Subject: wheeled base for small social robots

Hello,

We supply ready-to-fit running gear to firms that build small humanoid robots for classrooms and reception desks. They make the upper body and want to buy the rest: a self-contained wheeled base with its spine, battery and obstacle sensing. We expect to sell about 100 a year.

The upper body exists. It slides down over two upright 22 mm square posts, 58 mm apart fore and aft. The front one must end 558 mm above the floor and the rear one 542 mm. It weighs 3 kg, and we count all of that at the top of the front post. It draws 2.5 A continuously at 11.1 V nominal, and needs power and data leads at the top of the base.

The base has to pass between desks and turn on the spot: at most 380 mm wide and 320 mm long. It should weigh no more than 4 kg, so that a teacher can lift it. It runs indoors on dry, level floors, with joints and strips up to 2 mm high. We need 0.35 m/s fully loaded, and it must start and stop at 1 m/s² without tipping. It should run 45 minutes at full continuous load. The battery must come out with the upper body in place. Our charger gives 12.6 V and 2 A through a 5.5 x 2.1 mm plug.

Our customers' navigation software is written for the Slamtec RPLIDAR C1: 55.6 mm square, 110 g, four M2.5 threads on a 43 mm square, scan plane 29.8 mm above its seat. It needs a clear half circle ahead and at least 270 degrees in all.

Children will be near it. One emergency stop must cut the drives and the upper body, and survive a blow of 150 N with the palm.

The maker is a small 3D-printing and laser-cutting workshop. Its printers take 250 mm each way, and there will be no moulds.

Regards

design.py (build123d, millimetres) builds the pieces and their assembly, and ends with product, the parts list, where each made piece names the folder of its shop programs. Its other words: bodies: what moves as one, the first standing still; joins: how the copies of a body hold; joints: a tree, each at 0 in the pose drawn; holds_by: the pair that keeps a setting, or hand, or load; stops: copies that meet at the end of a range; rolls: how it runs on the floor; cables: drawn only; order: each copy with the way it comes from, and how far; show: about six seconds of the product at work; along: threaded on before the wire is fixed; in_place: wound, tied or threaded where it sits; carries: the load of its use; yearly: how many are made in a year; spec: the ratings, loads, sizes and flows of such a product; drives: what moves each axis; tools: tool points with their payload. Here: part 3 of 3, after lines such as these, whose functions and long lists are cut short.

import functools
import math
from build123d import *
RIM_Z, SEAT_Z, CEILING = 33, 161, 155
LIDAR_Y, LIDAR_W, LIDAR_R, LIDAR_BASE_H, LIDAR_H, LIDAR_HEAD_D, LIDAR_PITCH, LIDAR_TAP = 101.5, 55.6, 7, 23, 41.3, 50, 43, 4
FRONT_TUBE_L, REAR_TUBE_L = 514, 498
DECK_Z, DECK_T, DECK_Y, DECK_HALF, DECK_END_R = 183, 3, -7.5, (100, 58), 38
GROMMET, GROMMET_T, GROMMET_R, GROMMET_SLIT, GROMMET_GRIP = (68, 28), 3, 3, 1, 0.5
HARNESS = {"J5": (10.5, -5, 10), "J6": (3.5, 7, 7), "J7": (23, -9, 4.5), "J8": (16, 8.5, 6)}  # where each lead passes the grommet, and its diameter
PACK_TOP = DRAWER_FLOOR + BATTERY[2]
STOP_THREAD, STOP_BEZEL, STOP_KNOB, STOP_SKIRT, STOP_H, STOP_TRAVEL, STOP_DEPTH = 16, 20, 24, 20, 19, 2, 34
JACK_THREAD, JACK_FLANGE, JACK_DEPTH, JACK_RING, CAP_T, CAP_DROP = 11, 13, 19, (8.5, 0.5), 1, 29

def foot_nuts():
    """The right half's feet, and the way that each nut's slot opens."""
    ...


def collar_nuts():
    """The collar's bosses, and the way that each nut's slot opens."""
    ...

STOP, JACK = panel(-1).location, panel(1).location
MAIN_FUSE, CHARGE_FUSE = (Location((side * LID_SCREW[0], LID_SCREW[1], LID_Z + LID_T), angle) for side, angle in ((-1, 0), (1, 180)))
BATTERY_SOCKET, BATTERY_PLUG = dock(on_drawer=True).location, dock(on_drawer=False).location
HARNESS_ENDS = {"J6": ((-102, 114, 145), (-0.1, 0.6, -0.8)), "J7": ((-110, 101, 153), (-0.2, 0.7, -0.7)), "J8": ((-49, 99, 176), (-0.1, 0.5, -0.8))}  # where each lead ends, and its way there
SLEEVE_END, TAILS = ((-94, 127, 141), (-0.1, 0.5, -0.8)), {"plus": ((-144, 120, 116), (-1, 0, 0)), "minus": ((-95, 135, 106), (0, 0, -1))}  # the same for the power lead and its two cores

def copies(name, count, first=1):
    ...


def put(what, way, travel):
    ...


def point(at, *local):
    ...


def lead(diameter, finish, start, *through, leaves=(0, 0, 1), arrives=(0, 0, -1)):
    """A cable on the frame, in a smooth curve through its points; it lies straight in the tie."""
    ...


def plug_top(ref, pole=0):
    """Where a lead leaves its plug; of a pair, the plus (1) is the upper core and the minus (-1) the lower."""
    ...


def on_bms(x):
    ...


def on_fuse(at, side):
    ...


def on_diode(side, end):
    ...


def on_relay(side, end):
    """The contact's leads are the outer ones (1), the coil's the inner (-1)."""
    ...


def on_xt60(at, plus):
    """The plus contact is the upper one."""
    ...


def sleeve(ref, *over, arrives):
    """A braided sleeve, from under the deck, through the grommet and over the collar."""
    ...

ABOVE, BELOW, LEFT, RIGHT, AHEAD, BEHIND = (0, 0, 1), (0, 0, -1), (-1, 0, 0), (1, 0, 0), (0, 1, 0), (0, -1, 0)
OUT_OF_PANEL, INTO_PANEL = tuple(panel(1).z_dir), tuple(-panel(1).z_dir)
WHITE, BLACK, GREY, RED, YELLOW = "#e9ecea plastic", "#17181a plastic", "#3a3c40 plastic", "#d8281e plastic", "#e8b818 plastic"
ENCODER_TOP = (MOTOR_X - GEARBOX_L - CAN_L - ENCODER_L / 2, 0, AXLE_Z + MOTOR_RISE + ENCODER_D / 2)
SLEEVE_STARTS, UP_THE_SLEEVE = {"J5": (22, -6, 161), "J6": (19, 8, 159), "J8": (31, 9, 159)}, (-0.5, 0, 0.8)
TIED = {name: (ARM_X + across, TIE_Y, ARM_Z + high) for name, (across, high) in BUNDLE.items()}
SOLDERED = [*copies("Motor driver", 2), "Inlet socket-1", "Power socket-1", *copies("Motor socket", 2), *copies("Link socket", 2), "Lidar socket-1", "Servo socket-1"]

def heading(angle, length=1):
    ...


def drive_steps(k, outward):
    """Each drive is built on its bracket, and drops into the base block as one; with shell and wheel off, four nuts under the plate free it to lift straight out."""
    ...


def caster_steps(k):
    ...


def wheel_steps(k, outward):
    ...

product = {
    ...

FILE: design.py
    # Rails
    #   11.1 V (9 to 12.6), 5.6 A rated and 9 A at the peak: battery > 10 A fuse > management board (20 A) > stop relay (30 A) > XT60 pair (30 A) > J1 (XT30, 15 A), in 1.5 mm2 wire.
    #     The fuse is rated no higher than the weakest of these. D2 across J1 clips the motors' surge when the stop opens, and blows the fuse if a lead is made up reversed.
    #     From J1 four branches, each guarded by a resettable fuse: F1 and F2, 3 A, a motor driver each; F3, 4 A, J5; F4, 0.75 A, the converter.
    #   12.6 V, 2 A: charger > jack > ideal diode > 3 A fuse > the management board's charge pads > 10 A fuse > battery. The diode keeps the battery off the jack.
    #   5 V, 1 A: converter U1 > lidar, both encoders and regulator U2.    3.3 V, 0.5 A: U2 > controller U3 and buffer U4.
    # Loads and inputs
    #   Left motor: the driver on J9 and J10, which itself chops at 2.9 A, shuts down when hot or shorted, and mirrors the current to U3; by J2. Right: on J11 and J12, by J3.
    #   Encoders: four cores of the same six-core leads (2 x 0.5 and 4 x 0.14 mm2); their 5 V signals reach U3 through U4.
    #   Lidar: 5 V and serial line on J4; the line runs on to the chest's computer on J8.
    #   Stop button: holds in the relay in the live lead before J1, so it cuts both drives and the upper body; its own contact carries only the coil's 0.1 A. There are no brakes and no fan.
    #   Upper body: power on J5, serial link on J6, the servos' signal on J7; their leads hang over the collar until the chest is fitted.
    # Wires, and what their contacts take
    #   J1: 1.5 mm2, soldered into the cups.    J5: 1 mm2 in SVH-41T (0.5 to 1.25).    J4, J6, J7, J8: 0.14 mm2 in SXH-001T (0.08 to 0.33).
    #   J2, J3: the motor's 0.5 mm2 in Molex 43030-0007 (AWG 20 to 24), the encoder's 0.14 mm2 in 43030-0010 (AWG 26 to 30); both fit the one housing.
    "cables": [
        lead(2.5, RED, (-21, -68.5, PACK_TOP), (-21, -71, 128), on_fuse(MAIN_FUSE, -1), arrives=BEHIND),  # battery plus to the fuse
        lead(2.5, RED, on_fuse(MAIN_FUSE, 1), (-11, -67, 131), on_bms(-11), leaves=AHEAD),  # and on to the management board
        lead(1.5, "white plastic", (8.5, -72, PACK_TOP), (8.5, -67, 127), on_bms(8.5)),  # balance taps with thermistor
        lead(2.5, "black rubber", (22, -72, PACK_TOP), (17.5, -67, 129), on_bms(12)),  # battery minus
        lead(1.5, RED, on_bms(-27), (-46, -61, 136), (-52, -67, 105), (-49, -74, 90), (-46, -84, 80), point(STOP, 0, 4, -STOP_DEPTH), arrives=OUT_OF_PANEL),  # to the stop button
        lead(1.5, RED, point(STOP, 0, -4, -STOP_DEPTH), on_relay(-1, -1), leaves=INTO_PANEL, arrives=ABOVE),  # on to the relay's coil
        lead(1.5, "black rubber", on_relay(-1, 1), (-28, -70, 129.5), on_bms(-19)),  # the coil's return
        lead(2.5, RED, on_bms(-23.5), (-34, -70, 131), on_relay(1, 1)),  # live lead to the relay's contact
        lead(2.5, RED, on_relay(1, -1), on_xt60(BATTERY_SOCKET, True), leaves=BELOW, arrives=AHEAD),  # on to the drawer's socket
        lead(2.5, "black rubber", on_bms(-15), (-35, -78, 138), (-49, -93, 120), (-52, -96, 102), (-51, -94, 87), (-47, -86, 72), on_xt60(BATTERY_SOCKET, False), arrives=AHEAD),  # return
        # The drawer plugs itself in as it slides home, so no lead hangs between it and the base.
        lead(2.5, RED, on_xt60(BATTERY_PLUG, True), (-41, -31, 77), (-35, -25, 98), (-16, -3, 111), (16, -3, 111), (50, -5, 119), (72, -19, 139), (77, -38, 145), TIED["J1 plus"], (78, -73, 139), (78, -75, 119), plug_top("J1", 1), leaves=AHEAD, arrives=AHEAD),  # through the duct to the board
        lead(2.5, "black rubber", on_xt60(BATTERY_PLUG, False), (-40, -30, 70), (-33, -26, 93), (-16, -3, 107), (16, -3, 107), (52, -4, 114), (75, -19, 137), (80, -38, 145), TIED["J1 minus"], (81, -72, 140), (80, -76, 116), plug_top("J1", -1), leaves=AHEAD, arrives=AHEAD),  # its return
        lead(1.8, RED, point(JACK, 0, 3, CAP_T - JACK_DEPTH), (33, -91, 74), on_diode(-1, -1), leaves=INTO_PANEL, arrives=ABOVE),  # jack's plus to the diode
        lead(1.8, "black rubber", point(JACK, 0, -3, CAP_T - JACK_DEPTH), (39, -88, 67), on_diode(1, -1), leaves=INTO_PANEL, arrives=ABOVE),  # jack's minus to the diode
        lead(1.8, RED, on_diode(-1, 1), (41, -94, 114), (40, -107, 123), (29, -112, 130), on_fuse(CHARGE_FUSE, -1), arrives=AHEAD),  # diode to the charge fuse
        lead(1.8, RED, on_fuse(CHARGE_FUSE, 1), (29, -114, 137), (41, -97, 140), (38, -82, 139), (32, -72, 136), on_bms(20), leaves=BEHIND),  # and on to the management board
        lead(1.8, "black rubber", on_diode(1, 1), (40, -83, 127), (33, -70, 137), on_bms(25)),  # charge minus
        lead(4.5, "black rubber", plug_top("J2"), (76, -74, 96), (77, -81, 115), (79, -80, 135), (79, -72, 145), TIED["J2"], (79, -32, 148), (73, -1, 135), (46, 18, 115), (16, 3, 109), (-16, 3, 108), (-32, 2, 98), (-ENCODER_TOP[0], *ENCODER_TOP[1:]), leaves=BEHIND),  # left motor and encoder
        lead(4.5, "black rubber", plug_top("J3"), (74, -75, 71), (70, -79, 95), (68, -80, 134), (70, -72, 145), TIED["J3"], (73, -34, 149), (63, -14, 137), (43, -7, 112), ENCODER_TOP, leaves=BEHIND),  # right motor and encoder
        lead(3.5, "black rubber", (0, LIDAR_Y - LIDAR_W / 2, SEAT_Z + 4), (10, 52, 164), (23, 37, 162), (58, 3, 152), (63, -29, 150), (64, -59, 150), (63, -67, 141), (62, -65, 130), plug_top("J4"), leaves=BEHIND, arrives=AHEAD),  # lidar
        lead(3, RED, plug_top("J5", 1), (75, -68, 127), (73, -71, 135), (71, -67, 142), TIED["J5 plus"], (68, -38, 145), (57, -24, 147), (33, -12, 151), SLEEVE_STARTS["J5"], leaves=BEHIND, arrives=UP_THE_SLEEVE),  # power to the chest
        lead(3, "black rubber", plug_top("J5", -1), (75, -73, 124), (75, -77, 133), (75, -72, 142), TIED["J5 minus"], (72, -37, 145), (60, -21, 145), (36, -6, 149), SLEEVE_STARTS["J5"], leaves=BEHIND, arrives=UP_THE_SLEEVE),  # its return
        lead(3.5, "black rubber", plug_top("J6"), (61, -74, 124), (55, -62, 147), (49, -26, 143), (42, -10, 141), (31, 2, 146), SLEEVE_STARTS["J6"], leaves=BEHIND, arrives=UP_THE_SLEEVE),  # link
        lead(3.5, "black rubber", plug_top("J8"), (58, -69, 127), (51, -62, 144), (53, -28, 140), (51, -12, 142), (43, 2, 147), SLEEVE_STARTS["J8"], leaves=BEHIND, arrives=UP_THE_SLEEVE),  # lidar's data
        sleeve("J5", (-2, -2, 207), (-14, 9, 233), (-40, 37, 250), (-69, 68, 231), (-81, 87, 202), (-89, 107, 171), SLEEVE_END[0], arrives=SLEEVE_END[1]),  # power, over the collar
        lead(3, RED, SLEEVE_END[0], (-104, 133, 124), (-124, 125, 116), TAILS["plus"][0], leaves=SLEEVE_END[1], arrives=TAILS["plus"][1]),  # its two tails
        lead(3, "black rubber", SLEEVE_END[0], (-95, 134, 124), TAILS["minus"][0], leaves=SLEEVE_END[1]),
        sleeve("J6", (-13, 8, 207), (-27, 21, 222), (-44, 37, 229), (-63, 54, 228), (-78, 68, 217), (-89, 80, 197), (-97, 93, 174), HARNESS_ENDS["J6"][0], arrives=HARNESS_ENDS["J6"][1]),  # link, over the collar
        sleeve("J8", (-3, 10, 205), (-17, 15, 221), (-24, 35, 236), (-33, 57, 241), (-42, 75, 229), (-46, 86, 203), HARNESS_ENDS["J8"][0], arrives=HARNESS_ENDS["J8"][1]),  # lidar's data, over the collar
        lead(HARNESS["J7"][2], "black rubber", plug_top("J7"), (49, -68, 124), (49, -71, 137), (49, -62, 149), (45, -27, 152), (35, -13, 167), (*HARNESS["J7"][:2], DECK_Z - GROMMET_T / 2), (6, -13, 201), (-10, -11, 213), (-23, 2, 224), (-39, 17, 231), (-56, 31, 233), (-74, 43, 229), (-88, 53, 215), (-100, 67, 191), (-105, 83, 171), HARNESS_ENDS["J7"][0], leaves=BEHIND, arrives=HARNESS_ENDS["J7"][1]),  # servos' signal
    ],
    "order": [
        {"put": ["Floor plate-1"]},
        {"group": "block", "steps": [
            {"put": ["Base block-1"]},
            put(copies("Block nut", 6), ABOVE, 100), put(copies("Tube insert", 2), AHEAD, 70), put(copies("Tube insert", 2, 3), BEHIND, 70),
            put("Battery plug-1", BEHIND, 40), put(copies("Connector screw", 2, 3), BEHIND, 40),
            {"group": "board", "steps": [{"put": ["Drive board-1"]}, put(SOLDERED, BEHIND, 15)]},
            put("@board", BEHIND, 40), put(copies("Board screw", 4), BEHIND, 50)]},
        put("@block", ABOVE, 20), put(copies("Block screw", 6), BELOW, 20),
        *drive_steps(1, LEFT), *drive_steps(2, RIGHT),
        put(copies("Bracket washer", 8), BELOW, 15), put(copies("Bracket nut", 8), BELOW, 15),
        {"group": "rail", "steps": [{"put": ["Battery rail-1"]}, put(copies("Rail nut", 4), ABOVE, 20)]}, put("@rail", ABOVE, 100),
        *caster_steps(1), *caster_steps(2),
        put(copies("Caster screw", 8), BELOW, 45), put(copies("Caster washer", 4), ABOVE, 15), put(copies("Caster nut", 4), ABOVE, 15),
        put(["Front tube-1", "Rear tube-1"], ABOVE, 100), put(copies("Tube bolt", 2), AHEAD, 110), put(copies("Tube bolt", 2, 3), BEHIND, 110),
        *wheel_steps(1, LEFT), *wheel_steps(2, RIGHT),
        put(["Inlet plug-1", "Power plug-1", *copies("Motor plug", 2), *copies("Link plug", 2), "Servo plug-1"], BEHIND, 80),
        {"put": ["Cable tie-1"], "in_place": "tied"},
        {"group": "deck holder", "steps": [{"put": ["Deck holder-1"]}, put(copies("Deck nut", 2), LEFT, 15), put(copies("Deck nut", 2, 3), RIGHT, 15)]},
        put("@deck holder", ABOVE, FRONT_TUBE_L), put(copies("Holder screw", 2), LEFT, 20),
        {"group": "shell", "steps": [
            {"group": "shell front", "steps": [{"put": ["Shell front right-1"]}, put("Shell front left-1", LEFT, 20)]},
            {"group": "shell rear", "steps": [{"put": ["Shell rear right-1"]}, put("Shell rear left-1", LEFT, 20)]},
            {"put": ["@shell front"]}, put("@shell rear", BEHIND, 20),
            *[{"put": [f"Shell nut-{4 * s + k + 1}"], "path": [heading(angle + turn, 15), [0, 0, -20]]} for s, turn in enumerate((180, 0)) for k, (_, _, angle) in enumerate(foot_nuts())],
            {"group": "collar", "steps": [{"put": ["Collar-1"]}, *[put(f"Collar nut-{k + 1}", heading(angle), 15) for k, (_, _, angle) in enumerate(collar_nuts())]]},
            put("@collar", ABOVE, 30), put(copies("Collar screw", 8), BELOW, 140),
            {"group": "lidar", "steps": [
                {"put": ["Lidar shoe-1"]}, put(copies("Shoe nut", 2), ABOVE, 15), put(["Lidar base-1", "Lidar head-1"], ABOVE, 15), put(copies("Lidar screw", 4), BELOW, 20)]},
            put("@lidar", ABOVE, 80), put(copies("Shoe screw", 2), BELOW, 140)]},
        put("@shell", ABOVE, FRONT_TUBE_L + 20), put(copies("Shell screw", 8), BELOW, 20),
        {"put": ["Lidar plug-1"], "path": [[0, -20, 0], [-25, 0, 0], [0, -90, 0]]},  # through the hatch, as the drive board is changed
        {"group": "drawer", "steps": [
            {"put": ["Battery holder-1"]},
            put("Drawer nut-1", LEFT, 30), put("Drawer nut-2", RIGHT, 30),
            put(["Stop button-1", "Stop knob-1"], OUT_OF_PANEL, 40), {"put": ["Button nut-1"], "path": [[round(STOP_DEPTH * c, 2) for c in INTO_PANEL], [-40, 0, 0]]},
            put("Jack cap-1", OUT_OF_PANEL, 10), put("Charging jack-1", OUT_OF_PANEL, 25), put("Jack nut-1", INTO_PANEL, 80),
            put("Battery socket-1", AHEAD, 25), put(copies("Connector screw", 2), AHEAD, 25), put("Charge diode-1", RIGHT, 30), put("Stop relay-1", LEFT, 30),
            put(["Management board-1", "Battery-1"], ABOVE, 100),
            {"group": "lid", "steps": [{"put": ["Battery lid-1"]}, put("Battery pad-1", BELOW, 10)]},
            put("@lid", ABOVE, 30), put(["Fuse holder-1", "Charge fuse holder-1"], ABOVE, 25), put(copies("Lid screw", 2), ABOVE, 30)]},
        put("@drawer", BEHIND, 95), put(copies("Drawer screw", 2), BELOW, 20),
        {"group": "deck", "steps": [{"put": ["Deck-1"]}, put("Grommet-1", BELOW, 10)]},
        put("@deck", ABOVE, FRONT_TUBE_L), put(copies("Deck screw", 4), ABOVE, 50),
        put(copies("Chest link plug", 2) + ["Chest servo plug-1"], ABOVE, 80), put("Red tail cap-1", LEFT, 15), put("Black tail cap-1", AHEAD, 15),
    ],
    "show": [
        {"move": {"roll": -40, "front swivel": 180, "lidar scan": 540}, "seconds": 0.8},
        {"move": {"roll": -250, "lidar scan": 1440}, "seconds": 1.4},
        {"move": {"roll": -210, "front swivel": 360, "rear swivel": -180, "lidar scan": 1980}, "seconds": 0.8},
        {"move": {"roll": 350, "lidar scan": 3600}, "seconds": 2.5},
        {"move": {"stop": STOP_TRAVEL}, "seconds": 0.5},
    ],
    "spec": {"grams": 3600, "volts": 11.1, "size": [343, None, 558],
             "loads": [{"on": "Stop knob-1", "newtons": 150, "way": INTO_PANEL}]},  # a blow with the palm
}
